Subject: Wiper motor for our new small car

Hello,

Our next small car has two wipers that share no linkage. Each needs its own 12 V wiper motor, which swings one arm straight from its spindle. We need 200,000 a year of this one. It is a low-cost part and price weighs heavily.

The arm should sweep between 75 and 95 degrees. We want 35 to 50 wipes a minute on slow and 55 to 75 on fast, on a wet or drying screen, from 12 to 13.5 V. Heavy snow needs at least 20 N m at mid-sweep. Switched off, the arm must park within 2 degrees of the end of its wipe and stay there in the wind. If it is frozen fast, the motor must survive and recover by itself. We expect a million wipes.

It sits under the cowl, in splash and salt, from -30 to 80 °C. It may fill 350 x 210 x 140 mm, spindle included, and weigh 2.3 kg. Motor noise must not reach the body, nor the radio.

These neighbours are fixed:
- Wiper arm: serrated cone, 14 to 11 mm over 10.5 mm, 36 serrations, M10 x 1.5 nut at 20 N m.
- Body, measured from the spindle's axis and the cone's wide end: an M6 bolt parallel to the spindle, 54 mm right and 33 mm forward, its seat 36 mm lower; and a blind socket 25 x 13.5 mm, 22 mm deep, its mouth 226 mm left, 9 mm forward and 86 mm lower, running left and 25 degrees forward.
- Loom: a latched, keyed plug for five 2.8 x 0.8 mm tabs in a row at 5 mm pitch, terminals 53, 53b, 31, 53e and 53a to DIN 72552. The column switch is an ordinary one, without electronics.

The maker casts, forges, stamps, machines, heat treats, plates and paints metal, moulds plastics and rubber, and winds motors. The usual bearing, fastener, magnet and electrical suppliers are at hand.

Regards,
Body systems purchasing

The designer's answer:

## What the arm asks of the motor

The hard case is an arm stopped by snow: 20 N m at mid-sweep, with the motor stalled. The two body mounts are about 290 mm apart, so 25 N m at the spindle loads each with only 25 / 0.29 = 86 N. A stall near a reversal, estimated at 42 N m, makes that 145 N. The heavy forces stay inside the gearbox.

The switch has no electronics, so speed, parking and braking must come from contacts in the motor.

## Turning rotation into a swing

A reversing motor could carry the arm on its wheel shaft. It would need a position sensor, a controller and power switches, which the loom doesn't serve and the price doesn't allow. A motor that always turns one way, with a crank and rocker, needs none of them.

That linkage could hang outside the gearbox. Its joints would then run in salt water, and the wheel shaft would need a second seal. I put it inside, with the gears, so the spindle is the only moving part that passes through the wall.

The crank is 26 mm, the rod 65, the rocker 38, and the axes stand 70.6 mm apart. Shortest plus longest is 96.6, less than the other two's 103, so the crank turns fully. The rocker sweeps 86 degrees, and the angle between rod and rocker stays between 42 and 138 degrees.

## One worm stage

A single-start worm on the armature shaft drives a 54-tooth wheel. Stall torque at the armature is estimated at 0.75 N m. With greased friction of 0.1 the mesh passes 56 %: 0.75 x 54 x 0.56 = 22.7 N m, of which I count 21 after the axle's friction. The rod then pulls with 21 / 0.026 = 808 N. In the less favourable direction the spindle gets 808 x 0.038 x sin 58° = 26 N m, or about 25 after the joints' friction.

The tooth force is 22.7 / 0.0409 = 555 N. At module 1.5 and a 10.5 mm face, one tooth carrying it alone sees 6 x 555 x 1.9 / (10.5 x 3.47²) = 50 MPa at its root. At 13.5 V that becomes 50 x 13.5 / 12 = 56. Cold acetal takes about 65. A module 1 wheel would be a third smaller, but its stress rises 1.5² times, to 113 MPa even at 12 V, and it strips. The plastic teeth are made thick and the steel thread thin.

Acetal would creep under the crank pin's pull, so the wheel is moulded over a zinc crank that carries both bearings. A straight-pull mould won't release teeth with a 7.8 degree helix, so they are hobbed afterwards.

A bush at the worm's tip supports the shaft beyond the mesh. Without it the 7.2 mm neck beside the worm would see about 225 MPa, reversing every turn; with it the worst is about 130.

## An axle held at one end

Once a turn the rod passes under the wheel's axis, so the axle can't reach the cover. It is pressed into a closed boss in the housing's roof. If snow stops the arm near a reversal, the rod force is estimated at 1.5 kN. That acts 27.7 mm below the seat: 1500 x 27.7 / 173 mm³ = 240 MPa in the steel axle's 12 mm seat; the core of hardened 16MnCr5 yields at about 590. The aluminium round it is the tighter place. Five ribs under the roof brace the boss against the walls and the tower. At 3.6 mm wide they would come close to A380's yield of 160 MPa in a 13.5 V stall near a reversal, by estimate. They are 5 mm wide, which makes them, with the roof they bend with, about 1.3 times as strong: 160 / 1.3 = 123 MPa.

The spindle is 14 mm steel in two bushes, 47.5 mm between centres. Counting only the 13 mm circle inside its hexagon, 25 N m gives 58 MPa, and the 42 of a stall near a reversal 97. Even soft, its steel takes about 170 in shear.

## Parking without electronics

A brass ring on the wheel and three spring contacts make the changeover. The feed opens over 40 degrees round park. Within that gap a 24 degree tab joins 53e to 31, and the switch shorts the armature through it.

Park is where crank and rod lie in line. There the rocker hardly moves: a wheel 12 degrees off, at the tab's edge, leaves the arm at most 1.8 degrees off. The greased worm doesn't lock, but the same geometry helps to hold the arm. At the tab's edge, a 10 N m gust puts about 3 N m on the wheel and 12 mN m on the armature. New brushes hold that with a friction of about 16, but worn ones have only about 9, so the wind can then shift the arm. If the grease brings the mesh's friction down from 0.1 to 0.09, the gust puts 17 on the armature and even new brushes give way. The armature needs more holding friction, enough for worn brushes and the slipperiest grease; this costs some speed and wear, and the hold still needs a test.

## The motor

The can is 60 mm across and 2 mm thick, and also returns the magnets' flux. Two 5.5 mm ferrite arcs leave 0.5 mm of air round a 44 mm core. A third brush, 70 degrees from the low-speed one, gives the fast speed. An 8 A self-resetting breaker in the common line handles a frozen arm. A choke and a capacitor on each feed quieten the radio.

## Keeping water out and noise in

The cover's 2.6 mm gasket is squeezed to 2 mm, where the screws clamp on metal pads. The can's goes from 1.5 to 1.2 mm between faced lands. An O-ring seals the spindle, and a membrane lets the gearbox breathe.

EPDM isolates both mounts. A steel sleeve through the grommet takes the bolt's clamp. The cap on the long arm is 25.5 mm wide and 14.2 mm over its ribs, so it is squeezed in the socket. The socket lies below the housing's joint, so that arm belongs to the cover.

## Making 200,000 a year

Housing and cover are die cast in A380 with walls of about 2.5 mm, ribs and draft. One slide along the armature forms the motor bore, and only the housing's seats, holes, lands and clip slot are machined. The can is deep drawn, so its corners are rounded. Rod, rocker, clip and contacts are stamped, with webs wide enough to punch. Pins, axle and spindle are cold headed, and their running surfaces ground. The shaft is cold extruded and its worm cut. Core sheets are stamped steel with an insulating coat. Brush plate, connector and wheel are moulded, and so are the rubber mounts and cover gasket.

Bearings, bushes, magnets, commutator, brushes, electrical parts, O-ring and screws are bought. Thread-rolling screws save tapping.

## Order of assembly

1. Press bushes and dowels into the housing, then screw in the wired brush plate, brushes hooked back.
2. Push in the armature, slide the fork clip behind its ball bearing, release the brushes, and fit the can with its magnets.
3. Screw in the connector with the cover gasket round it, and weld the wires.
4. Grease and fit the wheel, and press in its axle.
5. Pass the riveted linkage up the tower. Add O-ring, washer and retainer.
6. Close the cover, then fit the vent and rubber mounts.

## Check against the brief

- **Sweep:** met, 86 degrees.
- **Speeds:** missed in three corners, by estimate. At 12 V on a drying screen fast falls to 52. At 13.5 V on a wet one slow reaches 51. At 12 V wet it makes 43 and 64. Fast at 13.5 V wet gains at least in proportion to slow's 8, so it reaches about 64 + 8 x 64 / 43 = 76. The winding needs thicker wire, so that load and the added holding friction slow it less, with its turns and the third brush's angle worked out anew. That raises the stall torque, so the teeth, which have little to spare, must be made stronger, and the axle's ribs, the breaker and the park contacts calculated again. To be tested.
- **Torque:** met by calculation, 25 N m, but only with the grease in place.
- **Parking:** within 1.8 degrees if the wheel stops on the tab. It is estimated to stop in 9 degrees. The hold in wind is missed with worn brushes, and with new ones if the grease is slipperier than counted, by estimate. Both are to be tested.
- **Frozen arm:** to be tested. The teeth's margin is thin at best in a hot stall, which only the breaker ends: acetal at 80 °C takes about 35 MPa, and how far the warm motor's pull drops isn't worked out. The new teeth must be sized for it.
- **Million wipes, temperature, splash, noise and radio:** to be tested. The choke size depends on the radio test.
- **Room:** met, 317 x 188 x 123 mm. **Mass:** met, 2.03 kg.
- **Arm, body and plug:** met. The cone tapers from 14 to 11 mm over 10.5, the bolt sits 54 and 33 mm from the spindle, the cap 226 and 9, and the five tabs are 5 mm apart. The nut's 20 N m puts about 10 kN on the thread, or 170 MPa; soft 23MnB4 yields at about 300.
- **Price:** not costed; parts, tools and labour must be priced before release.

Some weak spots stay open: the housing is 0.9 mm thick beside the wires' hole and 1.6 mm round the cover's screws, in their pads. The hole must move inwards and the pads grow, unless trial castings prove sound. The can runs near magnetic saturation, so its flux must be worked out, and its wall thickened if torque falls short.

## Wiping speed and a parked arm that wind can move

The model below still has the old winding and teeth, and only its brushes' friction to hold the armature. All these changes hold up release: the speeds miss the brief, and a gust could push the parked arm into the driver's view.

design.py (build123d, millimetres) builds the pieces and their assembly, and ends with product, the parts list, where each made piece names the folder of its shop programs. Its other words: bodies: what moves as one, the first standing still; joins: how the copies of a body hold; joints: a tree, each at 0 in the pose drawn; loops: pins that close a linkage; couples: gears, screws, belts and cables; cables: drawn only; order: each copy with the way it comes from, and how far; show: about six seconds of the product at work; stands: false if it is held, hung or bolted down; mounted: what a wall, door or bench holds; part_of: the larger machine; in_place: wound, tied or threaded where it sits; yearly: how many are made in a year; spec: the ratings, loads, sizes and flows of such a product. Part 1 of 2:

FILE: design.py
"""Windscreen wiper gearmotor, 12 V: a worm drives a wheel, whose crank and rocker swing the spindle."""
import math
from functools import cache

from build123d import *

# The armature turns about y, the wheel's axis stands on the x axis, and z = 0 is the housing's sealing face.

# Worm gear. Mesh, axle and park contacts run in 12 g of NLGI 2 lithium grease (friction 0.1 or less).
MODULE, TEETH, PRESSURE_ANGLE, BACKLASH = 1.5, 54, 20, 0.25
WORM_D, WORM_LENGTH = 11, 28  # pitch diameter; one start, right-handed
SHIFT = 0.3  # in modules: the plastic teeth are short and thick; the steel thread is thinner for it, and gives the backlash
HELIX = math.degrees(math.asin(MODULE / WORM_D))
LEAD = math.pi * MODULE / math.cos(math.radians(HELIX))
TOOTH_T = LEAD / 2 + 2 * SHIFT * MODULE * math.tan(math.radians(PRESSURE_ANGLE))
WORM_CREST = WORM_D / 2 + (1 - SHIFT) * MODULE
WHEEL_R = MODULE * TEETH / 2 / math.cos(math.radians(HELIX))
WHEEL_AT = (WHEEL_R + WORM_D / 2, 0)

# Crank and rocker for a sweep of 86 degrees, drawn parked with crank and rod in line
SPINDLE_AT = (117, 1)
CRANK, ROD, ROCKER = 26, 65, 38
SPAN = math.dist(WHEEL_AT, SPINDLE_AT)
SPAN_ANGLE = math.degrees(math.atan2(SPINDLE_AT[1], SPINDLE_AT[0] - WHEEL_AT[0]))


def corner(a, b, opposite):
    """A triangle's angle between the sides a and b."""
    return math.degrees(math.acos((a * a + b * b - opposite**2) / (2 * a * b)))


def polar(centre, r, angle):
    return centre[0] + r * math.cos(math.radians(angle)), centre[1] + r * math.sin(math.radians(angle))


PARK = SPAN_ANGLE + corner(SPAN, ROD + CRANK, ROCKER)
ROCKER_PARK = SPAN_ANGLE + 180 - corner(SPAN, ROCKER, ROD + CRANK)
SWEEP = corner(SPAN, ROCKER, ROD + CRANK) - corner(SPAN, ROCKER, ROD - CRANK)
CRANK_AT, LINK_AT = polar(WHEEL_AT, CRANK, PARK), polar(WHEEL_AT, CRANK + ROD, PARK)

# Housing; outlines are (x, y, corner radius)
WALL, DRAFT, INNER_DRAFT = 2.5, 1.5, 2.5
PLATE, SHELF_TOP, CHAMBER_TOP, SHOULDER, CHAMBER_DRAFT = 7, 12, 27.5, 11, 6
FLANGE_Y, FLANGE_T, FLANGE_R, EAR_R, EAR_BOSS_L = 59, 4, 34, 7, 10
EARS = [(-26, 29.5), (26, -29.5)]  # x, z of the can's screws
LAND_R, LAND_H = 36, 1.2  # beyond this radius each ear has a faced land, the can's seat
DOWELS, DOWEL_D, DOWEL_L, DOWEL_DEPTH = [(-28.7, 19.3), (28, -20.8)], 3, 8, 5.5  # x, z; they centre the can, and take it one way round only
BARREL_R, BARREL_Y, NECK_R, NECK_Y = 32, 47, 20, 35
CUP_Y, CUP_FLOOR, LEDGE_R = 46.3, 49, 27  # the brush chamber's lower half
SADDLE_R, SADDLE_Y, SADDLE_ANGLE = 19, 41.3, 20  # the cover seals round this part of it
WIRE_WAY, WIRE_BUSH = polar((0, 0), 16.3, -27), (3.1, 3.7)  # x, z of the wires' hole through the saddle, and the bore and outside of its lining
RIM = [(-33.5, -49, 9), (131.5, -49, 6), (131.5, -27, 4), (165, 22.5, 12), (156, 59.5, 16), (90, 63.5, 60), (50, 49, 10), (33, 49, 5), (33, FLANGE_Y - 1, 0),
       (-33, FLANGE_Y - 1, 0), (-33, 52.5, 4), (-59, 35, 6), (-45, 22.5, 14)]
SHELF = [(8, -22, 12), (46, -44, 50), (93, -39, 28), (100, -8, 8), (20, 0, 8)]
CHAMBER = [(5, -25.5, 26), (66, -24, 40), (97, -9, 25), (134, -9, 15), (155, 27, 18), (148, 53.5, 16), (88, 58, 110), (13, 32.5, 30)]
TUNNEL = [(-40, -16, -9, 6.6), (-34, -26, -3, 11.5), (-24, -32, 1, 15), (-8, -36, 4, 18.3), (9, -39, 7, 20.8), (22, -40, 9, 22.8), (31, -38, 10, 21.5), (37, -32, 10, 14), (40, -26, 8, 6.6)]  # y, x0, x1, top
SEAL_X = -29.5  # the cover's edge above the long arm
TRAY = [(-25, -33, 4), (-18, -44.6, 4), (108, -44.6, 4), (112, -30, 5), (127, -24, 5), (147, 6, 6), (153, 32, 20), (147, 53, 14), (104, 56.5, 6), (96, 49.5, 8), (80, 45.8, 10), (60, 45.8, 30),
        (33, 43.6, 14), (13, 31, 4), (-25, 31, 4)]
POCKET = [(-36, 0, 20), (-32.5, -19, 1.2), (SEAL_X, -19, 1.2), (SEAL_X, 30, 2), (-40, 27, 4)]
WORM_ROOM_R, WORM_ROOM_END = 8, -35
SCREW_BOSSES = [(-49.5, 34.7, 23), (-27.7, -41, 14), (116.5, -38.6, 14), (156.5, 19, 14), (88, 55.3, 12.5)]  # x, y, top
BOSS_D, BLIND_AT, BLIND_BOSS_D, BLIND_BOSS_TOP, BLIND_DEPTH = 9, (6.6, -40), 7.5, 12, 8.5
PILOT_D, SMALL_PILOT_D, SMALL_PILOT_DEPTH = 3.65, 2.75, 7  # DIN 7500-2 holes for thread-rolling screws M4 and M3
COVER_SCREWS = [*SCREW_BOSSES[:-1], (*SCREW_BOSSES[-1][:2], BLIND_DEPTH), (*BLIND_AT, BLIND_DEPTH)]  # x, y, depth
PEGS, PEG_D, PEG_TOP = [(-40.5, 39.5), (125.5, -42)], 4, 3.5  # they locate the cover
AXLE_BOSS_D, AXLE_BOSS_TOP, AXLE_BOSS_FOOT = 22.5, 42.5, 12
TOWER_D, TOWER_TOP, TOWER_STEP, TOWER_FOOT, TOWER_BORE = 22, 60, 47, -5.5, 16
AXLE_D, AXLE_END, AXLE_GRIP = 12, 37, 0.08  # the axle's knurled seat
AXLE_RIBS, AXLE_RIB_W, AXLE_RIB_SPAN = 5, 5, (8, 62)  # under the roof, they brace the axle's boss against the walls and the tower
BEARING_D, BEARING_W, BEARING_Y, BEARING_BOSS_D, SHOULDER_D = 22, 6, 33.5, 28, 18  # ball bearing 6900
CLIP_W, CLIP_T, CLIP_SLOT, CLIP_THROAT = 24, 1.2, 1.3, 17  # the fork behind it
TIP_BUSH, TIP_Y, TIP_MOUTH, TIP_STOP_D = (6, 10, 6), -28.5, -21.1, 7.5  # bore, outside, length
LEAD_IN = (0.45, 1.2)  # width and depth of the cone at each seat's mouth
GLAND_LEAD_IN = (0.3, 0.5)  # at the tower's top it is short, so that the O-ring stays squeezed right up to the washer
PLATE_Y = 51  # seat of the brush plate
PLATE_SCREWS = [polar((0, 0), r, a) for r, a in ((21.5, 60), (21.5, 120), (16, 238))]  # x, z

# Ribs: width at the crest, then its points; their roots are left sharp
RIB_W = 2.4
RADIAL_RIBS = [  # width, start, direction, (distance, height) ...
    (2.8, WHEEL_AT, 143, [(8, 37.5), (25, 34.5), (35, 33.3), (42, 31), (49, 27), (56, 22), (63, 17)]),
    (3.2, WHEEL_AT, 215.5, [(8, 36.5), (24, 33), (33, 29), (42, 20), (50, 15), (62, 11.5), (74, 6.6)]),
    (RIB_W, (28.5, -14), 273, [(0, 26.5), (7, 24), (14, 19.6), (22, 14.5), (32, 6.6)]),
    (RIB_W, WHEEL_AT, 270, [(8, 37), (16, 34), (23, 27), (28, 18.5), (33, 14.5), (39, 12.5), (45.5, 6.6)]),
    (RIB_W, WHEEL_AT, 320.5, [(8, 36), (15, 34), (22, 30.5), (28, 24), (35, 16.5), (50, 13.2), (70, 6.6)]),
    (RIB_W, (84, 2), 270, [(0, 27), (6, 28), (13, 24), (19, 17), (23, 11)]),
    (2.8, WHEEL_AT, 62, [(8, 36), (22, 32.5), (37, 30.4), (47, 29.5), (55, 24), (59.5, 15), (61.5, 6.6)]),
    (2.8, (82, 37), 75, [(0, 30), (8, 30), (15, 27.5), (20, 22), (23, 13), (24, 6.6)]),
    (2.8, (109, 39.5), 78, [(0, 30), (7, 30), (13, 28), (17.5, 22), (20, 13), (21, 6.6)]),
    (2.8, SPINDLE_AT, 116, [(9, 45), (13, 38), (17, 33.5), (23, 31.2), (32, 30.4), (43, 30.2)]),
    (2.8, SPINDLE_AT, 63, [(9, 40), (14, 34), (22, 31.6), (40, 31.5), (50, 29), (57, 22), (60, 13), (61.5, 6.6)]),
    (2.8, SPINDLE_AT, 45, [(32, 27), (39, 28.5), (45, 26), (50, 20), (52.5, 13), (54, 6.6)]),
    (2.8, SPINDLE_AT, 31, [(24, 27), (31, 28.5), (37, 26), (42, 20), (44.5, 13), (46, 6.6)]),
    *[(3.6, (WHEEL_AT[0], SPINDLE_AT[1] / 2 + y), 0, [(6, 34.5), (22, 33.6), (40, 31.5), (52, 31), (58, 34.5), (63, 42), (66, 45)]) for y in (-4.7, 4.7)],
    (2.8, (-12, 58), 270, [(0, 33), (9, 31.8), (19, 28.5), (30, 26.3), (45, 22.8), (58, 20.8), (70, 19.4), (81, 16.3), (91, 9)]),
    (RIB_W, (5, 58), 281, [(0, 33.4), (10, 33), (17, 29), (25, 26.5), (32, 27.5)]),
    (3.2, (-31, -3.7), 8, [(0, 12), (7, 17.8), (17, 21.6), (30, 21.3), (46, 20)])]
RING_RIB, RING_RIB_TOP = [(32, -10.5), (25.5, -3), (24.5, 6), (30, 16), (43.5, 25), (61, 31.7), (80, 36.3), (98, 39), (115, 39.6), (135, 36.5)], 31
RIB_KNOT = (9.2, 29.8, 26.3)  # a blend fills the sharp angle in which two ribs cross

# Short arm, along u from the grommet's centre
GROMMET_AT, ARM_ANGLE = (171, -32), -34
ARM = Location((*GROMMET_AT, 0), (0, 0, ARM_ANGLE))
ARM_ROOT, ARM_KNEE, ARM_TIP, ARM_HALF, ARM_SPREAD = -76, -35, 9, 14.3, 5
ARM_UNDER, ARM_TOP, ARM_WALL, ARM_HOLE = 35, 42, 3, (-26.5, 5)
EYE_D, EYE_THROAT, EYE_START = 20, 16, -17
GROMMET_D, GROMMET_FOOT, GROMMET_TOP = 30, 29, 52
SLEEVE_D, SLEEVE_WALL, SLEEVE_LENGTH = 10, 1.5, 21.5  # passes an M6 bolt

# Cover
SEAL_T, SEAL_W, GAP, PAD_D = 2.6, 3.4, 2, 7  # the gasket, 40 Shore A, is squeezed until each screw clamps on its pad
FRAME_W = 2.5  # the gasket is narrower round the connector, whose foot shuts it in a groove
SEAL_LINE = [*TRAY[:11], (35.8, 45.8, 2), (32, 42, 2), (-25, 42, 2)]  # its inner edge
COVER_FOOT, COVER_FLANGE, SCREW_HOLE = -24.5, 3, 4.6
PAN = [(SEAL_X, -26.5, 6), (-14, -26.5, 4), (-10, -35.5, 7), (12, -35.5, 8), (25, -47, 14), (86, -47, 25), (110, -20, 12), (135, -16, 10), (147.5, 39, 14), (137, 54, 12), (104, 54, 20), (82, 48.5, 20), (SEAL_X, 48.5, 6)]
THICK_WALL = [(-40, -40), (-25.3, -40), (-25.3, 41.9, 3), (31, 41.9, 3), (37.5, 48.2), (37.5, 60), (-40, 60)]  # along the arm's root and the saddle
RELIEF = [(-70, 45.8), (30.6, 45.8), (33.8, 49), (33.8, 70), (-70, 70)]  # clears the brush chamber
NOTCH_Y, ROOT_Y, VENT_AT = (-31, 26.5), (-20, 26.4), (112, 28)
LONG_ARM = [(-26, 24, 0), (-54, 26, 70), (-84, 14, 110), (-111.2, 0.5, 0), (-103.6, -15.9, 0), (-87, -9.8, 32), (-56, -15.3, 150), (-26, -18, 0)]
LONG_ARM_Z, LONG_ARM_HALF, WEB_HALF, LATTICE_W = -21, 5, 2, 2.2
ARM_HOLES, ARM_HOLE_D, ARM_PEG, ARM_PEG_D, ARM_PEG_TOP = [(-45.8, 5.3), (-83.1, 1.2)], 6, (-66.9, 2), 6.5, -11.5
LATTICE = [[(-25, 5.3), ARM_HOLES[0], ARM_PEG, ARM_HOLES[1], (-105, -6.8)], [(-25, 23), ARM_HOLES[0], (-25, -10)], [(-65, 19), (-65, 16), ARM_HOLES[0], (-64.5, -8.2), (-65, -12.5)],
           [(-65, 16), ARM_HOLES[1], (-64.5, -8.2)], [(-99, 5), (-96.9, 1.1), (-86, 2.8)], [ARM_HOLES[1], (-95.3, -7.3), (-95, -12)]]
CAP = Location((-108.6, -8.3, LONG_ARM_Z), (0, 0, 205))
CAP_L, CAP_W, CAP_H, TONGUE_L, TONGUE_W = 21.5, 25.5, 13, 16, 18

# Motor, along y
CAN_D, CAN_T, CAN_L, CAN_Y, GASKET_T = 60, 2, 64, FLANGE_Y + LAND_H, 1.5
REAR_BUSH, REAR_Z = (8, 14, 9), 70  # bore, sphere, length; it aligns itself in the can's pocket
POCKET_END = REAR_Z + REAR_BUSH[1] / 2 + CAN_T
M4_WASHER = (4.3, 9, 0.8)  # ISO 7089, under the can's screws
MAGNET_T, MAGNET_L, MAGNET_ARC, AIR_GAP = 5.5, 44, 135, 0.5
CORE_R = CAN_D / 2 - CAN_T - MAGNET_T - AIR_GAP
CORE_Y, SHEETS, SHEET_T, SLOTS, TOOTH_W, YOKE_R, SHOE_T, SLOT_MOUTH = 74, 36, 1, 12, 3, 10.5, 1.6, 2
CORE_END, HEAD_L = CORE_Y + SHEETS * SHEET_T, 10
SHAFT_D, COLLAR_D, COLLAR_Y, RELIEF_D, JOURNAL_PLAY = 9, 12.5, 22.5, 7.2, 0.04
BEARING_BORE, BEARING_GRIP, CORE_GRIP = 10, 0.01, 0.1
STAKE_H, STAKE_W, STAKE_GROOVE = 0.5, 0.6, (0.35, 0.9)  # the bead behind the ball bearing, and the groove that it is rolled up from
TIP_END, TIP_SHOULDER, REAR_SHOULDER, REAR_END, CENTRE_DEPTH = -30, -20.5, 121, 135, 2.2
COMMUTATOR_D, COMMUTATOR_BORE, COMMUTATOR_GRIP, COMMUTATOR_Y = 24, 9.5, 0.03, 50
JOURNALS = [(TIP_BUSH[0] - JOURNAL_PLAY, TIP_END, TIP_SHOULDER), (BEARING_BORE + BEARING_GRIP, BEARING_Y, COMMUTATOR_Y), (COMMUTATOR_BORE + COMMUTATOR_GRIP, COMMUTATOR_Y, CORE_Y),
            (REAR_BUSH[0] - JOURNAL_PLAY, REAR_SHOULDER, REAR_END)]  # diameter, from, to
BRUSH_ANGLES, BRUSH_L, BRUSH_W, BRUSH_H = (0, 70, 180), 10, 5, 7  # low, high, common
SPRING_D, SPRING_WIRE, SPRING_L, SPRING_FREE = 4.6, 0.35, 5, 14
PLATE_R, PLATE_T, GUIDE_WALL, GUIDE_START, GUIDE_ROOF = 29, 2, 1.4, 14.2, (15.4, 25.5, -0.4)  # the roof covers one side; the lead travels along the other
GUIDE_END, GUIDE_H = COMMUTATOR_D / 2 + BRUSH_L + SPRING_L, PLATE_T + BRUSH_H + 0.25
CHOKE_D, BREAKER, PART_H, PART_R, PART_ANGLES, WIRE_HOLES = 6, (4, 9), 10, 23, (35, 102, 148), (19, 117, 128)
LEAD_Z = PLATE_T + PART_H + 1.2  # where the wires are welded to chokes and breaker
CAPACITOR, CAPACITOR_PITCH, CAPACITORS = (5.5, 3.2, 4), 2.5, [(24, 52.5, 0), (21.5, 122.5, 90)]  # radius, angle and turn on the plate; one from each feed to the common line

# Wheel, linkage and spindle
WHEEL_Z, WEB_T, RIM_R, SPOKE_ANGLES = (-7, 3.5), 3, 37.5, [PARK + 40 * k for k in range(1, 9)]
WEB_Z = WHEEL_Z[1] - WEB_T
HUB_D, HUB_BORE, HUB_Z, CRANK_BOSS_D, DISC_R, DISC_T, KEY_R, KEY_D = 19, 13, (-10, AXLE_BOSS_FOOT - 0.2), 18, 24, 2.5, 19, 4
AXLE_HEAD_D, SHANK_D, SET_BRIM, SET_H, SLIDING_CAP_D = 18, 8, 1.5, 1.8, 14
CRANK_BUSH, CRANK_FLANGE = (10, 12, 12), (18, 1)
LINK_BUSH, LINK_FLANGE, LINK_SHANK_D, LINK_HEAD_D = (8, 10, 5.5), (15, 1), 6.5, 13
ROCKER_Z, ROCKER_T, ROD_T, END_PLAY, EYE_R, HUB_EYE_R, HEX = -13, 5, 4, 0.2, 9.5, 14, 13
ROD_Z = ROCKER_Z - END_PLAY - LINK_BUSH[2] + LINK_FLANGE[1]
CRANK_FOOT = ROD_Z + ROD_T + END_PLAY + CRANK_FLANGE[1]
SPINDLE_D, SPINDLE_COLLAR_D, SPINDLE_BUSH_L, GLAND_DEPTH = 14, 19, 15, 3
CONE_Z, CONE_TOP_D, SERRATIONS, SERRATION_DEPTH, THREAD_D, SPINDLE_TOP = (65, 75.5), 11, 36, 0.4, 10, 86  # M10 for the wiper arm's nut
THREAD_PITCH = 1.5
ROLLING_D = THREAD_D - 0.65 * THREAD_PITCH
WASHER_D, WASHER_T, ORING_CORD, RETAINER_D, RETAINER_T = 21, 1.2, 1.2, 21.5, 0.4

# Connector with five 2.8 x 0.8 flat tabs (DIN 46244), about the middle tab's root
PLUG_X, PLUG_Y, PLUG_Z = 58, 45.5, -16.5
PLUG_W, PLUG_H, PLUG_FLOOR, PLUG_L, PLUG_STEP, PLUG_WALL = 30, 9, 2.5, 17, 2.5, 1.5
WEDGE_T, WEDGE_HALF, WEDGE_FOOT, WEDGE_TOP, WEDGE_ANGLE, GROOVE_PLAY = 4, 15.8, -8, -GAP - PLUG_Z, 8, 0.1  # its flange, which the gasket frames
LUG_AT, LUG_T, PIER_W = (17, -4.5), 2.5, 6.4  # it is screwed to a pier of the housing
BLADE_W, BLADE_T, BLADE_PITCH, BLADE_Y, WIRE_PITCH = 2.8, 0.8, 5, (-2.3, 11), 2.2
BLADE_X = [k * BLADE_PITCH for k in range(-2, 3)]  # DIN 72552: 53 low, 53b high, and the sliders: 31 common, 53e park out, 53a park feed
SLIDER_BEND_R, RISER_Y, SLIDER_SLOPE, SLIDER_TIP_W, CONTACT_Y = 1.6, -2.2, 5, 3.8, 10
RIVET_D, RIVET_H, RIVET_DOME, RIVET_HOLE = 3.5, 0.9, 7, 1.9

# Park changeover: the ring joins 53e to 53a while the motor runs, and to 31 at park, which brakes it
CONTACTS = [(PLUG_X + x - WHEEL_AT[0], CONTACT_Y) for x in BLADE_X[2:]]
TRACKS = [math.hypot(*contact) for contact in CONTACTS]
RING_R, RING_T, RING_LIP, FEED_GAP, BRAKE_ARC = 30, 0.5, (27.5, 31.5, 0.7), 40, 24

PIER_AT = (PLUG_X + LUG_AT[0], PLUG_Y + LUG_AT[1])
PLUG = Pos(PLUG_X, PLUG_Y, PLUG_Z)
LIFT = EAR_R - EARS[1][1]  # the sealing face above the floor


def outline(corners, inset=0):
    with BuildSketch() as sketch:
        Polygon(*[c[:2] for c in corners], align=None)
        for x, y, *r in corners:
            if any(r):
                fillet(sketch.vertices().sort_by_distance((x, y))[0], *r)
        if inset:
            offset(amount=-inset)
    return sketch.face()


def rectangle(x0, x1, y0, y1, r=0):
    return outline([(x0, y0, r), (x1, y0, r), (x1, y1, r), (x0, y1, r)])


def drafted(face, z0, z1, taper=DRAFT, edge=0):
    """The face drawn from z0 to z1, narrowing by taper, with its far edge rounded."""
    with BuildPart() as body:
        extrude(face if face.normal_at().Z > 0 else -face, amount=abs(z1 - z0), taper=taper)
        if edge:
            fillet(body.edges().group_by(Axis.Z)[-1], edge)
    return Pos(0, 0, z0) * (body.part if z1 > z0 else body.part.mirror(Plane.XY))


def across(face, y0, y1, taper=0):
    """A face in x and z, drawn from y0 to y1."""
    return Rot(90, 0, 0) * drafted(face, -y0, -y1, taper)


def post(at, d, z0, z1, taper=DRAFT, edge=0):
    """A round boss or core from z0, d across at its end z1."""
    with BuildPart() as body:
        with Locations(Location((*at, z0), (0 if z1 > z0 else 180, 0, 0))):
            Cone(d / 2 + abs(z1 - z0) * math.tan(math.radians(taper)), d / 2, abs(z1 - z0), align=(Align.CENTER, Align.CENTER, Align.MIN))
        if edge:
            fillet(body.edges().filter_by(GeomType.CIRCLE).sort_by(SortBy.RADIUS)[0], edge)
    return body.part


def turned(profile, axis=Axis.Z, at=(0, 0, 0)):
    """A body of revolution from points (r, along) or (r, along, corner radius)."""
    with BuildPart() as body:
        with BuildSketch(Plane.XZ if axis == Axis.Z else Plane.XY):
            add(outline(profile))
        revolve(axis=axis)
    return Pos(at) * body.part


def tube(bore, d, start, end, axis=Axis.Z, at=(0, 0, 0)):
    return turned([(bore / 2, start), (d / 2, start), (d / 2, end), (bore / 2, end)], axis, at)

def rib(width, crest, foot=PLATE - 1.5):
    """A drafted rib with a round crest that runs through the points."""
    line, count, sections = Edge.make_spline([Vector(p) for p in crest]), 2 * len(crest), []
    for k in range(count + 1):
        top, way = line @ (k / count), line % (k / count)
        across, depth = Vector(way.Y, -way.X, 0).normalized(), max(top.Z - foot, width)
        a, b = (top + across * side * width / 2 - (0, 0, width * 0.45) for side in (-1, 1))
        c, d = (top + across * side * (width / 2 + depth * math.tan(math.radians(DRAFT))) - (0, 0, depth) for side in (1, -1))
        sections.append(Wire([Edge.make_three_point_arc(a, top, b), Edge.make_line(b, c), Edge.make_line(c, d), Edge.make_line(d, a)]))
    return Solid.make_loft(sections)

def tunnel(wall=0):
    """The bulge along the worm; with a wall, the room under it."""
    sections = []
    for y, x0, x1, top in TUNNEL[1:-1] if wall else TUNNEL:
        x0, x1, top, foot = x0 + 1.3 * wall, x1 - 1.3 * wall, top - 1.15 * wall, PLATE - 1 - wall
        rise = 4 * (top - foot) / (x1 - x0)
        arch = Edge.make_spline([Vector(x0, y, foot), Vector((x0 + x1) / 2, y, top), Vector(x1, y, foot)], [Vector(1, 0, rise), Vector(1, 0, -rise)])
        sections.append(Wire([arch, Edge.make_line(arch @ 1, arch @ 0)]))
    return Solid.make_loft(sections)


def barrel():
    return turned([(0, NECK_Y - 5), (NECK_R - 5, NECK_Y - 5, 1), (BARREL_R - 0.4, BARREL_Y, 6), (BARREL_R, FLANGE_Y), (0, FLANGE_Y)], Axis.Y)


def barrel_room():
    """The brush chamber, with a ledge for the plate and a floor that parts it from the gears."""
    r, start = BARREL_R - WALL, NECK_Y + 1.5
    with BuildPart() as room:
        add(turned([(0, start), (NECK_R - 2, start, 1), (LEDGE_R, BARREL_Y - 1, 3), (LEDGE_R + 0.2, PLATE_Y), (r - 0.3, PLATE_Y), (r, FLANGE_Y), (0, FLANGE_Y)], Axis.Y))
        with BuildSketch(Plane.YZ):
            add(outline([(NECK_Y, -BARREL_R), (CUP_FLOOR, -BARREL_R), (CUP_FLOOR, WALL), (NECK_Y, WALL + 0.7)]))
        extrude(amount=BARREL_R, both=True, mode=Mode.SUBTRACT)
    return room.part


def saddle(out=0, top=1):
    """The section of the seal's way under the armature, set out by so much."""
    r, lean = SADDLE_R + out, math.radians(SADDLE_ANGLE)
    half = r / math.cos(lean) + top * math.tan(lean)
    return outline([(-half, top), (0, -r / math.sin(lean), r), (half, top)])


def flange_outline():
    with BuildSketch() as sketch:
        with BuildLine():
            for ear in EARS:
                turn = math.degrees(math.atan2(ear[1], ear[0]))
                open_by = math.degrees(math.acos((FLANGE_R - EAR_R) / math.hypot(*ear)))
                CenterArc(ear, EAR_R, turn - open_by, 2 * open_by)
                CenterArc((0, 0), FLANGE_R, turn + open_by, 180 - 2 * open_by)
                for side in (-1, 1):
                    Line(polar(ear, EAR_R, turn + side * open_by), polar((0, 0), FLANGE_R, turn + side * open_by))
        make_face()
    return sketch.face()


def ear_tips(start):
    """The flange's ears beyond that radius."""
    turn = math.degrees(math.atan2(EARS[0][1], EARS[0][0]))
    return [(flange_outline() & Rot(0, 0, a) * rectangle(start, 50, -20, 20)).face() for a in (turn, turn + 180)]


def lands(stock=0):
    return [across(tip, FLANGE_Y, CAN_Y + stock) for tip in ear_tips(LAND_R)]


def motor_flange():
    """The upper half of the flange that takes the can, with its screw boss."""
    (x, z), lean = EARS[0], math.radians(DRAFT)
    boss = outline([(x - 6.5, -1, 0), (x + 7, -1, 0), (x + 5, z + 5.2, 4.8), (x - 5.2, z + 5.2, 4.8)])
    with BuildPart() as flange:
        for face, thick in ((flange_outline(), FLANGE_T), (boss, EAR_BOSS_L)):
            with BuildPart():
                with BuildSketch(Plane.XZ.offset(-FLANGE_Y)):
                    add(face)
                extrude(amount=thick + 1)
                split(bisect_by=Plane((0, FLANGE_Y - thick, 0), z_dir=(0, math.cos(lean), -math.sin(lean))))
        split(bisect_by=Plane.XY)
    return flange.part


def arm_plan(u0, u1, inset=0, r=3):
    near, far = (ARM_HALF - inset - u * math.tan(math.radians(ARM_SPREAD)) for u in (u0, u1))
    return outline([(u0, -near, r), (u1, -far, r), (u1, far, r), (u0, near, r)])


def arm_block():
    return drafted(arm_plan(ARM_ROOT, ARM_TIP), -1, ARM_TOP + 2)


def arm_underside():
    with BuildPart() as space:
        with BuildSketch(Plane.XZ):
            add(outline([(ARM_KNEE, -2, 0), (20, -2, 0), (20, ARM_UNDER, 0), (ARM_KNEE + 1.2, ARM_UNDER, 3)]))
        extrude(amount=30, both=True)
    return space.part


def short_arm():
    with BuildSketch() as eye:
        Circle(EYE_D / 2 + 0.2)
        Rectangle(EYE_D, EYE_THROAT + 0.4, align=(Align.MIN, Align.CENTER))
    with BuildSketch() as well:  # between the tower and the arm's walls
        add(arm_plan(ARM_ROOT + 17, ARM_KNEE - WALL + 0.5, ARM_WALL + 0.6))
        with Locations(ARM.inverse() * Pos(*SPINDLE_AT)):
            Circle(TOWER_D / 2 + 1.2, mode=Mode.SUBTRACT)
        offset(amount=-1.9)
        offset(amount=1.9)
    with BuildPart() as arm:
        with BuildSketch(Plane.XZ):
            add(outline([(ARM_ROOT, 0, 0), (20, 0, 0), (20, ARM_TOP, 0), (-41, ARM_TOP, 14), (ARM_ROOT, 18, 0)]))
        extrude(amount=30, both=True)
        add(arm_block(), mode=Mode.INTERSECT)
        add(drafted(arm_plan(ARM_ROOT - 8, EYE_START, ARM_WALL + 0.7), ARM_TOP + 1, ARM_UNDER + ARM_WALL, INNER_DRAFT, 1), mode=Mode.SUBTRACT)
        add(drafted(well.face(), ARM_TOP + 1, 2, 1), mode=Mode.SUBTRACT)
        add(rib(2.8, [(-56, -3.5, 43), (-42, -3.5, 41.6), (-28, -3.5, 41), (-13, -3.5, 40.5)]))
        add(post(ARM_HOLE, 10, ARM_UNDER + 1, ARM_UNDER + ARM_WALL + 1.2, 5, 0.8))
        add(post(ARM_HOLE, 6.5, ARM_TOP, ARM_UNDER - 1, 3), mode=Mode.SUBTRACT)
        add(drafted(eye.face(), ARM_TOP + 0.5, ARM_UNDER - 1), mode=Mode.SUBTRACT)
        add(arm_underside(), mode=Mode.SUBTRACT)
    return ARM * arm.part


def blended(base, *features):
    """The base with each (feature, radius) added and blended in."""
    with BuildPart() as body:
        add(base)
        for feature, radius in features:
            add(feature)
            fillet(body.edges(Select.NEW), radius)
    return body.part


def worm_channel(wall=0):
    r, end = WORM_ROOM_R + wall, WORM_ROOM_END - wall
    return turned([(0, end), (r, end, 3.5 + wall), (r, NECK_Y), (0, NECK_Y)], Axis.Y)


@cache
def housing_outside():
    plate = drafted(outline(RIM), 0, PLATE, 2, 2)
    shelf, chamber = drafted(outline(SHELF), PLATE - 1, SHELF_TOP, 20, 3.5), drafted(outline(CHAMBER), PLATE - 1, CHAMBER_TOP, CHAMBER_DRAFT, SHOULDER)
    bosses = [post((x, y), BOSS_D, 3, top, 2, 0.6) for x, y, top in SCREW_BOSSES] + [post(BLIND_AT, BLIND_BOSS_D, 3, BLIND_BOSS_TOP, 3, 0.6)]
    with BuildPart() as housing:
        add(blended(plate, (shelf, 3), (chamber, 2)))
        add(blended(plate, (tunnel(), 3), (worm_channel(WALL), 3)))
        add(blended(plate, *[(boss, 1.2) for boss in bosses]))
        add(barrel())
        split(bisect_by=Plane.XY)
        add(motor_flange())
        add(short_arm())
        r = AXLE_BOSS_D / 2
        add(turned([(0, 17), (r + 2.6, 17), (r + 2.2, CHAMBER_TOP - 0.2), (r + 0.5, CHAMBER_TOP + 0.3, 1.8), (r, AXLE_BOSS_TOP, 1), (0, AXLE_BOSS_TOP)], at=(*WHEEL_AT, 0)))
        r = TOWER_D / 2
        add(turned([(0, 5), (r + 2.1, 5), (r + 1.6, 33, 20), (r + 0.7, TOWER_STEP), (r + 0.35, TOWER_STEP + 0.2), (r, TOWER_TOP, 0.6), (0, TOWER_TOP)], at=(*SPINDLE_AT, 0)))
        for width, start, angle, crest in RADIAL_RIBS:
            add(rib(width, [(*polar(start, s, angle), z) for s, z in crest]))
        add(rib(RIB_W, [(*p, RING_RIB_TOP) for p in RING_RIB], 22))
        add(post(RIB_KNOT[:2], 6, PLATE, RIB_KNOT[2], 2, 2))
    return housing.part


@cache
def housing_underside():
    """The lower half of the brush chamber and its flange, and the pads that the cover's screws clamp on."""
    with BuildPart() as under:
        for body, front in ((barrel(), CUP_Y), (across(saddle(), SADDLE_Y, CUP_Y + 2), SADDLE_Y)):
            add(body.split(Plane((0, front, 0), z_dir=(0, 1, math.tan(math.radians(1))))))
        split(bisect_by=Plane.XY, keep=Keep.BOTTOM)
        add(Rot(0, 180, 0) * motor_flange())
        add([post((x, y), PAD_D - 0.2, 0, -GAP, 3) for x, y, _ in COVER_SCREWS])
    return under.part


@cache
def housing_room():
    """What the gears and the linkage run in."""
    with BuildPart() as limit:
        for corners in (TRAY, POCKET):
            add(drafted(outline(corners), -1, CHAMBER_TOP if corners is TRAY else 18, 2))
    with BuildPart() as room:
        with Locations((50, 0, -1)):
            Box(240, 140, PLATE - WALL + 1, align=(Align.CENTER, Align.CENTER, Align.MIN))
        add(drafted(outline(SHELF, WALL - 0.7), PLATE - WALL - 1, SHELF_TOP - WALL, 20, 1.5))
        add(drafted(outline(CHAMBER, WALL - 0.3), PLATE - WALL - 1, CHAMBER_TOP - WALL, CHAMBER_DRAFT, SHOULDER - WALL))
        add(tunnel(WALL))
        add(worm_channel())
        add(limit.part, mode=Mode.INTERSECT)
    return room.part


@cache
def housing_bosses():
    """Seats of axle, spindle, worm and connector inside the room."""
    tip_r = TIP_BUSH[1] / 2 + 3
    y0, y1 = TIP_Y - 2, TIP_MOUTH - 0.2
    with BuildPart() as tip:
        with BuildSketch(Plane.XZ.offset(-y0 + 1)):
            add(outline([(-tip_r, -tip_r, tip_r - 0.5), (tip_r, -tip_r, tip_r - 0.5), (tip_r + 1.2, 18), (-tip_r - 1.2, 18)]))
        extrude(amount=y0 - y1 - 2)
        add(drafted(rectangle(-15, 15, y0 - 0.4, y1 + 0.4), 19, -10), mode=Mode.INTERSECT)
    with BuildPart() as bosses:
        add(tip.part)
        add(post(BLIND_AT, PAD_D + 4.5, PLATE - 1, 0, 3))
        x, y, half = *PIER_AT, PIER_W / 2 + 0.55
        add(drafted(rectangle(x - half, x + half, y - half, y + 9, half - 0.2), CHAMBER_TOP - 1, 0, 1.2) & housing_room())
        add(post(WHEEL_AT, HUB_D + 1, CHAMBER_TOP - 1, AXLE_BOSS_FOOT))
        brace = drafted(rectangle(*AXLE_RIB_SPAN, -AXLE_RIB_W / 2, AXLE_RIB_W / 2), CHAMBER_TOP - 1, AXLE_BOSS_FOOT + 1, INNER_DRAFT, 0.6)
        add([Location(WHEEL_AT, k * 360 / AXLE_RIBS) * brace for k in range(AXLE_RIBS)])
        add(post(SPINDLE_AT, TOWER_D, CHAMBER_TOP - 1, TOWER_FOOT))
    return bosses.part


@cache
def barrel_bosses():
    """Seats of the ball bearing and the brush plate."""
    r = BEARING_BOSS_D / 2
    with BuildPart() as bosses:
        add(turned([(0, BEARING_Y - 4), (r + 0.5, BEARING_Y - 4), (r, CUP_FLOOR), (0, CUP_FLOOR)], Axis.Y))
        split(bisect_by=Plane((0, BEARING_Y - 2.4, 0), z_dir=(0, 1, math.tan(math.radians(2)))))
        for x, z in PLATE_SCREWS:
            add(turned([(0, NECK_Y), (3.9, NECK_Y), (3.2, PLATE_Y), (0, PLATE_Y)], Axis.Y, (x, 0, z)) & barrel_room())
    return bosses.part


def peg_holes():
    """A hole and a slot in line with it."""
    (x0, y0), (x1, y1), half = *PEGS, PEG_D / 2 + 0.2
    slot = Location(PEGS[1], math.degrees(math.atan2(y1 - y0, x1 - x0))) * rectangle(-half - 0.5, half + 0.5, -half, half, 1.5)
    return [post(PEGS[0], PEG_D + 0.08, 0, PLATE - WALL, 2), drafted(slot, 0, PLATE - WALL, 2)]


def lead_ins():
    """The cones at the tower's top and foot, and at the seats of ball bearing and tip bush."""
    mouths = [(TOWER_BORE, TOWER_TOP, -1, Axis.Z, SPINDLE_AT, *GLAND_LEAD_IN), (TOWER_BORE, TOWER_FOOT, 1, Axis.Z, SPINDLE_AT, *LEAD_IN),
              (BEARING_D, CUP_FLOOR, -1, Axis.Y, (0, 0), *LEAD_IN), (TIP_BUSH[1], TIP_MOUTH, -1, Axis.Y, (0, 0), *LEAD_IN)]
    return [turned([(0, s), (d / 2 + wide, s), (d / 2 - wide, s + 2 * way * deep), (0, s + 2 * way * deep)], axis, (*at, 0)) for d, s, way, axis, at, wide, deep in mouths]


def fork_outline(width, foot):
    """Round at the top, and straight down to its foot."""
    with BuildSketch() as sketch:
        Circle(width / 2)
        Rectangle(width, -foot, align=(Align.CENTER, Align.MAX))
    return sketch.face()


@cache
def housing_blank():
    with BuildPart() as housing:
        add(housing_outside() - (housing_room() - housing_bosses()))
        add([housing_underside(), *lands()])
        add(barrel_room(), mode=Mode.SUBTRACT)
        add([*housing_bosses().split(Plane.XY, Keep.BOTTOM), barrel_bosses()])
        add([*peg_holes(), *lead_ins()], mode=Mode.SUBTRACT)
    return housing.part


def make_housing():
    with BuildPart() as housing:
        add(housing_blank())
        slot = BEARING_Y + BEARING_W
        upright = [(TOWER_BORE, TOWER_FOOT, TOWER_TOP, SPINDLE_AT), (AXLE_D, AXLE_BOSS_FOOT, AXLE_END + 2, WHEEL_AT), (SMALL_PILOT_D, 0, SMALL_PILOT_DEPTH, PIER_AT),
                   *[(PILOT_D, -GAP, depth, (x, y)) for x, y, depth in COVER_SCREWS]]
        lying = [(SHOULDER_D, BEARING_Y - 4, BEARING_Y, (0, 0)), (BEARING_D, BEARING_Y, CUP_FLOOR, (0, 0)), (PILOT_D, SADDLE_Y - 0.3, CUP_FLOOR, WIRE_WAY),
                 (TIP_STOP_D, TIP_Y - 3, TIP_Y, (0, 0)), (TIP_BUSH[1], TIP_Y, TIP_MOUTH, (0, 0)),
                 *[(PILOT_D, FLANGE_Y - EAR_BOSS_L - 1, CAN_Y, ear) for ear in EARS], *[(DOWEL_D, FLANGE_Y - DOWEL_DEPTH, FLANGE_Y, dowel) for dowel in DOWELS],
                 *[(SMALL_PILOT_D, PLATE_Y - SMALL_PILOT_DEPTH, PLATE_Y, screw) for screw in PLATE_SCREWS]]
        add([tube(0, d, z0, z1, at=(*at, 0)) for d, z0, z1, at in upright], mode=Mode.SUBTRACT)
        add([tube(0, d, y0, y1, Axis.Y, (x, 0, z)) for d, y0, y1, (x, z) in lying], mode=Mode.SUBTRACT)
        add(across(fork_outline(CLIP_W, -SADDLE_R), slot, slot + CLIP_SLOT), mode=Mode.SUBTRACT)
    return housing.part


def cover_outline():
    """Edge of the cover, a little inside the housing's."""
    with BuildSketch() as sketch:
        add(outline(RIM))
        add(Pos(2, 0.5) * outline(RIM), mode=Mode.INTERSECT)
        add(outline([(-70, NOTCH_Y[0], 0), (SEAL_X, NOTCH_Y[0], 3), (SEAL_X, NOTCH_Y[1], 0), (-70, NOTCH_Y[1], 0)]), mode=Mode.SUBTRACT)
    return sketch.face()


def long_arm():
    """The upper half of the long arm, on z = 0."""
    with BuildSketch() as pockets:
        add(outline(LONG_ARM, WALL))
        add(CAP * Pos(0, 0, -LONG_ARM_Z) * Face.make_rect(10, TONGUE_W + 8))
        for line in LATTICE:
            for a, b in zip(line, line[1:]):
                SlotCenterPoint([(p + q) / 2 for p, q in zip(a, b)], b, LATTICE_W, mode=Mode.SUBTRACT)
        with Locations(*ARM_HOLES):
            Circle(ARM_HOLE_D / 2 + 2.1, mode=Mode.SUBTRACT)
        with Locations((SEAL_X - 1.5, 0)):
            Rectangle(20, 80, align=(Align.MIN, Align.CENTER), mode=Mode.SUBTRACT)
        offset(amount=-0.7)
        offset(amount=0.7)
    with BuildPart() as arm:
        add(drafted(outline(LONG_ARM), 0, LONG_ARM_HALF, 3, 0.8))
        add([drafted(face, LONG_ARM_HALF + 0.1, WEB_HALF, 5) for face in pockets.faces()], mode=Mode.SUBTRACT)
        add(CAP * Pos(0, 0, -LONG_ARM_Z) * drafted(outline([(-5, -TONGUE_W / 2, 0), (TONGUE_L, -TONGUE_W / 2, 4), (TONGUE_L, TONGUE_W / 2, 4), (-5, TONGUE_W / 2, 0)]), 0, WEB_HALF, 3))
        add([post(at, ARM_HOLE_D - 0.3, LONG_ARM_HALF + 1, 0, 3) for at in ARM_HOLES], mode=Mode.SUBTRACT)
    return arm.part


def wedge(out=0, top=WEDGE_TOP):
    """The connector's flange, set out by so much."""
    lean = math.radians(WEDGE_ANGLE)
    foot, head = (WEDGE_HALF + out / math.cos(lean) + (z - WEDGE_FOOT) * math.tan(lean) for z in (WEDGE_FOOT - out, top))
    return outline([(-head, top), (-foot, WEDGE_FOOT - out, 2 + out), (foot, WEDGE_FOOT - out, 2 + out), (head, top)])


def arm_root(far):
    """The wall that carries the long arm, from x = far."""
    with BuildPart() as root:
        for z, lean in ((-GAP, 0), (LONG_ARM_Z, 0.75)):
            with BuildSketch(Plane.XY.offset(z)):
                add(rectangle(*sorted((SEAL_X - lean, far)), ROOT_Y[0] + lean, ROOT_Y[1] - lean))
        loft()
    return root.part


@cache
def cover_outside():
    arm = long_arm()
    with BuildPart() as cover:
        add(drafted(cover_outline(), -GAP, -GAP - COVER_FLANGE, 3))
        add(drafted(outline(PAN), -GAP - 1, COVER_FOOT, 3, 3.5))
        add(PLUG * drafted(rectangle(-25, 25, -3, WEDGE_T + 3, 1.5), WEDGE_TOP, WEDGE_FOOT - GAP - WALL))
        add(drafted(outline(RELIEF, -0.75), COVER_FOOT - 5, 0), mode=Mode.SUBTRACT)
        add(arm_root(SEAL_X + 3.5))
        add([Pos(0, 0, LONG_ARM_Z) * side for side in (arm, arm.mirror(Plane.XY))])
        add(post(ARM_PEG, ARM_PEG_D, LONG_ARM_Z, ARM_PEG_TOP, 2, 0.8))
    return cover.part

@cache
def cover_room():
    floor = COVER_FOOT + WALL
    with BuildPart() as groove:  # takes the connector's foot, behind a sill with a lead-in
        add(drafted(rectangle(-30, 30, -GROOVE_PLAY - 0.35, WEDGE_T + GROOVE_PLAY + 0.35), WEDGE_TOP + 1, WEDGE_FOOT - GAP - 1, 0.9))
        add(drafted(rectangle(-30, 30, -0.8, WEDGE_T + 0.8), floor - PLUG_Z + 0.6, floor - PLUG_Z - 1.2, 25))
        add(drafted(rectangle(-30, 30, -3, PLUG_L + 3), WEDGE_TOP + 1, floor - PLUG_Z + 0.6))
        add(across(wedge(GAP, WEDGE_TOP + 1), -4, PLUG_L + 4), mode=Mode.INTERSECT)
    with BuildPart() as room:
        add(drafted(outline(PAN, WALL - 0.1), 0, floor, 3, 1.2))
        add(drafted(outline(THICK_WALL, -0.55), floor - 1, 1), mode=Mode.SUBTRACT)
        add(across(saddle(GAP), SADDLE_Y - 2, CUP_Y + 2))
        add(PLUG * groove.part)
        add(post(VENT_AT, 3, floor + 1, COVER_FOOT, 3))
        split(bisect_by=Plane.XY.offset(-GAP), keep=Keep.BOTTOM)
    return room.part


def cover_holes():
    return [post((x, y), SCREW_HOLE, 0, -GAP - COVER_FLANGE - 0.1, 2) for x, y, _ in COVER_SCREWS]


def cover_pegs():
    return [post(at, PEG_D, -GAP, PEG_TOP, 2, 0.6) for at in PEGS]


def make_cover():
    with BuildPart() as cover:
        add(cover_outside())
        add(cover_pegs())
        add([cover_room(), *cover_holes()], mode=Mode.SUBTRACT)
    return cover.part


def gasket_windows():
    """What the saddle and the connector take up in the cover's gasket, each with the gasket's run round it."""
    bite, saddle_y, wedge_y = (SEAL_T - GAP) / 2, SEAL_LINE[-1][1], SEAL_LINE[-3][1] - PLUG_Y
    return [(across(saddle(-bite), saddle_y - 1, saddle_y + SEAL_W + 1), across(saddle(GAP + bite, bite), saddle_y, saddle_y + SEAL_W)),
            (PLUG * across(wedge(-bite, WEDGE_TOP - bite), wedge_y - 1, 45), PLUG * across(wedge(GAP + bite), (WEDGE_T - FRAME_W) / 2, (WEDGE_T + FRAME_W) / 2))]


def make_cover_gasket():  # one closed loop
    with BuildPart() as gasket:
        with BuildSketch(Plane.XY.offset(-(GAP + SEAL_T) / 2)):
            add(outline(SEAL_LINE, -SEAL_W))
            add(outline(SEAL_LINE), mode=Mode.SUBTRACT)
            with Locations(*[(x, y) for x, y, _ in COVER_SCREWS[1:]]):  # eyes that hook over the pads
                Circle(PAD_D / 2 + 1.9)
                Circle(PAD_D / 2 + 0.1, mode=Mode.SUBTRACT)
        extrude(amount=SEAL_T)
        for window, run in gasket_windows():
            add(run)
            add(window, mode=Mode.SUBTRACT)
    return gasket.part


def on_can(points):
    """Points (x, z) as seen along the motor's own z."""
    return [(x, -z) for x, z in points]


def make_can_gasket():
    with BuildPart() as gasket:
        with BuildSketch():
            add(flange_outline())
            with Locations((-FLANGE_R, 0)):
                RectangleRounded(11, 10, 1)  # tab
            Circle(BARREL_R - WALL, mode=Mode.SUBTRACT)
            add(ear_tips(LAND_R - 0.2), mode=Mode.SUBTRACT)
            for dowel, ear in zip(DOWELS, EARS):
                SlotCenterPoint([d + e / 16 for d, e in zip(dowel, ear)], dowel, DOWEL_D + 0.2, mode=Mode.SUBTRACT)
        extrude(amount=GASKET_T / 2, both=True)
    return gasket.part


def can_faces(reach):
    """The can's inner and outer face as (r, z, radius), from a flange of that radius to the axis."""
    r, pocket, t = CAN_D / 2, REAR_BUSH[1] / 2, CAN_T
    inner = [(reach, 0), (r - t, 0, 2 * t), (r - t, CAN_L - t, 5), (pocket, CAN_L - t, 1.5 + t), (pocket, POCKET_END - t, pocket - 0.05), (0, POCKET_END - t)]
    outer = [(reach, t), (r, t, t), (r, CAN_L, 5 + t), (pocket + t, CAN_L, 1.5), (pocket + t, POCKET_END, pocket + t - 0.05), (0, POCKET_END)]
    return inner, outer


def make_can():
    inner, outer = can_faces(50)
    with BuildPart() as can:
        with BuildSketch():
            add(flange_outline().mirror(Plane.XZ))
            for points, d in ((EARS, SCREW_HOLE), (DOWELS, DOWEL_D + JOURNAL_PLAY)):
                with Locations(*on_can(points)):
                    Circle(d / 2, mode=Mode.SUBTRACT)
        extrude(amount=POCKET_END + 1)
        add(turned(inner + outer[::-1]), mode=Mode.INTERSECT)
    return can.part


def make_rear_bush():
    bore, sphere, length = REAR_BUSH
    with BuildPart() as bush:
        Sphere(sphere / 2)
        Cylinder(sphere, length, mode=Mode.INTERSECT)
        Cylinder(bore / 2, sphere, mode=Mode.SUBTRACT)
    return bush.part


def make_bush_spring():  # its fingers press the rear bush into its seat
    r, t, front, rim = REAR_BUSH[1] / 2, 0.3, -4.2, -2.2
    tip = math.sqrt(r * r - front**2) - 0.05
    with BuildPart() as spring:
        add(turned([(tip, front), (r - t, front), (r - t, rim), (r, rim), (r, front - t, t), (tip, front - t)]))
        with PolarLocations(tip, 6):
            Box(2, 1.2, 2 * r + 2, mode=Mode.SUBTRACT)
    return spring.part


def make_magnet():
    r = CAN_D / 2 - CAN_T - 0.05  # room for the glue
    with BuildPart() as magnet:
        with BuildSketch(Plane.XZ):
            add(outline([(CORE_R + AIR_GAP, 0, 1), (r, 0, 1), (r, MAGNET_L, 1), (CORE_R + AIR_GAP, MAGNET_L, 1)]))
        revolve(axis=Axis.Z, revolution_arc=MAGNET_ARC)
    return magnet.part


def shaft_profile(stock=0):
    """The armature shaft before its worm is cut, as (r, z), with stock on its journals. Bearing, commutator and core each have a seat and a shoulder."""
    tip, ring, commutator, rear = (d / 2 + stock for d, _, _ in JOURNALS)
    worm, relief, core, centre = WORM_CREST, RELIEF_D / 2, (SHAFT_D + CORE_GRIP) / 2, CENTRE_DEPTH * math.tan(math.radians(30))
    return [(0, TIP_END + CENTRE_DEPTH), (centre, TIP_END), (tip - 0.5, TIP_END), (tip, TIP_END + 0.5), (tip, TIP_SHOULDER), (relief, TIP_SHOULDER), (relief, -WORM_LENGTH / 2),
            (worm, -WORM_LENGTH / 2), (worm, WORM_LENGTH / 2), (relief, WORM_LENGTH / 2), (relief, COLLAR_Y), (COLLAR_D / 2, COLLAR_Y), (COLLAR_D / 2, BEARING_Y), (ring, BEARING_Y),
            (ring, COMMUTATOR_Y), (commutator, COMMUTATOR_Y), (commutator, CORE_Y), (core, CORE_Y), (core, REAR_SHOULDER - 1.5), (rear, REAR_SHOULDER), (rear, REAR_END - 0.5),
            (rear - 0.5, REAR_END), (centre, REAR_END), (0, REAR_END - CENTRE_DEPTH)]


WORM_ROOT, WORM_FLANK = WORM_D / 2 - 1.2 * MODULE, math.tan(math.radians(PRESSURE_ANGLE))
WORM_ROOT_W = TOOTH_T + BACKLASH - 2.4 * MODULE * WORM_FLANK


def shaft_blank():
    out = WORM_CREST + 0.3
    top = WORM_ROOT_W / 2 + (out - WORM_ROOT) * WORM_FLANK
    with BuildPart() as groove:
        with BuildSketch(Plane.XZ):
            Polygon((WORM_ROOT, -WORM_ROOT_W / 2), (out, -top), (out, top), (WORM_ROOT, WORM_ROOT_W / 2), align=None)
        sweep(path=Edge.make_helix(LEAD, LEAD, WORM_D / 2), is_frenet=True)
    with BuildPart() as shaft:
        add(turned(shaft_profile()), rotation=(0, 0, 45))
        for k in range(-4, 4):
            add(Pos(0, 0, k * LEAD) * groove.part, mode=Mode.SUBTRACT)
    return shaft.part


def make_armature_shaft():  # its worm is cut and barrel polished instead of rolled
    d, y = JOURNALS[1][0], BEARING_Y + BEARING_W + STAKE_W
    with BuildPart() as shaft:
        add(shaft_blank())
        add(tube(d - 1, d + 2 * STAKE_H, y - STAKE_W, y))
        add(tube(d - 2 * STAKE_GROOVE[0], d + 1, y, y + STAKE_GROOVE[1]), mode=Mode.SUBTRACT)
    return shaft.part


def slot_face():
    """One winding slot, about +x."""
    half = math.radians(180 / SLOTS)
    apex, outer = TOOTH_W / 2 / math.sin(half), (CORE_R - SHOE_T) * math.cos(half) + 0.3
    return outline([(x, side * (x - apex) * math.tan(half), r) for x, side, r in ((YOKE_R, -1, 0.8), (outer, -1, 1), (outer, 1, 1), (YOKE_R, 1, 0.8))])


def make_lamination():
    with BuildPart() as sheet:
        with BuildSketch():
            Circle(CORE_R)
            Circle(SHAFT_D / 2, mode=Mode.SUBTRACT)
            with PolarLocations(0, SLOTS):
                add(slot_face(), mode=Mode.SUBTRACT)
            with PolarLocations(CORE_R - 1, SLOTS):
                Rectangle(4, SLOT_MOUTH, mode=Mode.SUBTRACT)
        extrude(amount=SHEET_T)
    return sheet.part


def make_winding():  # twelve lap coils, each over five teeth
    r0, r1 = SHAFT_D / 2 + 2, CORE_R - SHOE_T + 0.2
    with BuildPart() as winding:
        with BuildSketch(Plane.XY.offset(CORE_Y)):
            with PolarLocations(0, SLOTS):
                add(slot_face())
            offset(amount=-0.25)  # room for the slot insulation
        extrude(amount=CORE_END - CORE_Y)
        for face, end in ((CORE_Y, CORE_Y - HEAD_L), (CORE_END, CORE_END + HEAD_L)):
            add(turned([(r0, face), (r1, face), (r1, end, 7), (r0, end, 2)]))
    return winding.part


def make_commutator():
    r, end = COMMUTATOR_D / 2, CORE_Y - HEAD_L
    with BuildPart() as commutator:
        add(turned([(COMMUTATOR_BORE / 2, COMMUTATOR_Y), (r - 1, COMMUTATOR_Y), (r, COMMUTATOR_Y + 2), (r, end - 2.5), (r + 1.5, end - 2.5), (r + 1.5, end), (COMMUTATOR_BORE / 2, end)]))
        with Locations((0, 0, COMMUTATOR_Y)), PolarLocations(r + 0.5, SLOTS, 180 / SLOTS):
            Box(3, 0.5, 40, mode=Mode.SUBTRACT)  # slits between the bars
    return commutator.part


def make_brush_plate():
    half = BRUSH_W / 2 + 0.1
    with BuildPart() as guide:
        add(drafted(outline([(GUIDE_START, -half - GUIDE_WALL - 0.2), (GUIDE_END + GUIDE_WALL, -half - GUIDE_WALL - 0.2, 1.5), (GUIDE_END + GUIDE_WALL, half + GUIDE_WALL + 0.2, 1.5),
                             (GUIDE_START, half + GUIDE_WALL + 0.2)]), PLATE_T, GUIDE_H + GUIDE_WALL, 1))
        add(drafted(rectangle(GUIDE_START - 2, GUIDE_END + 0.1, -half - 0.1, half + 0.1), GUIDE_H + GUIDE_WALL, PLATE_T, 0.6), mode=Mode.SUBTRACT)
        r0, r1, edge = GUIDE_ROOF
        add(drafted(rectangle(r0 + 0.1, r1 - 0.1, -half - 1, edge - 0.1), GUIDE_H, GUIDE_H + GUIDE_WALL, 1))
        with Locations((GUIDE_END + 1, 1.2, GUIDE_H + GUIDE_WALL)):
            Box(3, 1.2, 3, mode=Mode.SUBTRACT)  # the lead is hooked in here to hold its brush back
    with BuildPart() as plate:
        add(tube(COMMUTATOR_D + 1.5, 2 * PLATE_R, 0, PLATE_T))
        add([Rot(0, 0, a) * guide.part for a in BRUSH_ANGLES])
        for a, (width, length, r) in zip(PART_ANGLES, [(CHOKE_D, CHOKE_D, CHOKE_D / 2)] * 2 + [(*BREAKER, 0)]):
            with BuildSketch(part_place(a)):  # a socket, with room for the glue
                RectangleRounded(width + 2.6, length + 2.6, r + 1.2)
                RectangleRounded(width + 0.2, length + 0.2, r + 0.05, mode=Mode.SUBTRACT)
            extrude(amount=3)
        add(roof_windows(), mode=Mode.SUBTRACT)
        with Locations(*on_can(PLATE_SCREWS)):
            Hole(1.65)
        with Locations(*[polar((0, 0), LEDGE_R - 1.5, a) for a in WIRE_HOLES]):
            Cylinder(1.25, 2 * PLATE_T, mode=Mode.SUBTRACT)
    return plate.part


def roof_windows():
    """Openings under the roofs of the brush guides, for the mould's steel."""
    r0, r1, edge = GUIDE_ROOF
    return [Rot(0, 0, a) * drafted(rectangle(r0, r1, -BRUSH_W / 2 - 0.3, edge), 0, GUIDE_H, 0.6) for a in BRUSH_ANGLES]


def part_place(angle):
    return Rot(0, 0, angle) * Pos(PART_R, 0, PLATE_T)


def make_choke():
    with BuildPart() as choke:
        Cylinder(CHOKE_D / 2, PART_H, align=(Align.CENTER, Align.CENTER, Align.MIN))
        with Locations((0, -2, PART_H), (0, 2, PART_H)):
            Cylinder(0.5, 3)  # leads
    return choke.part
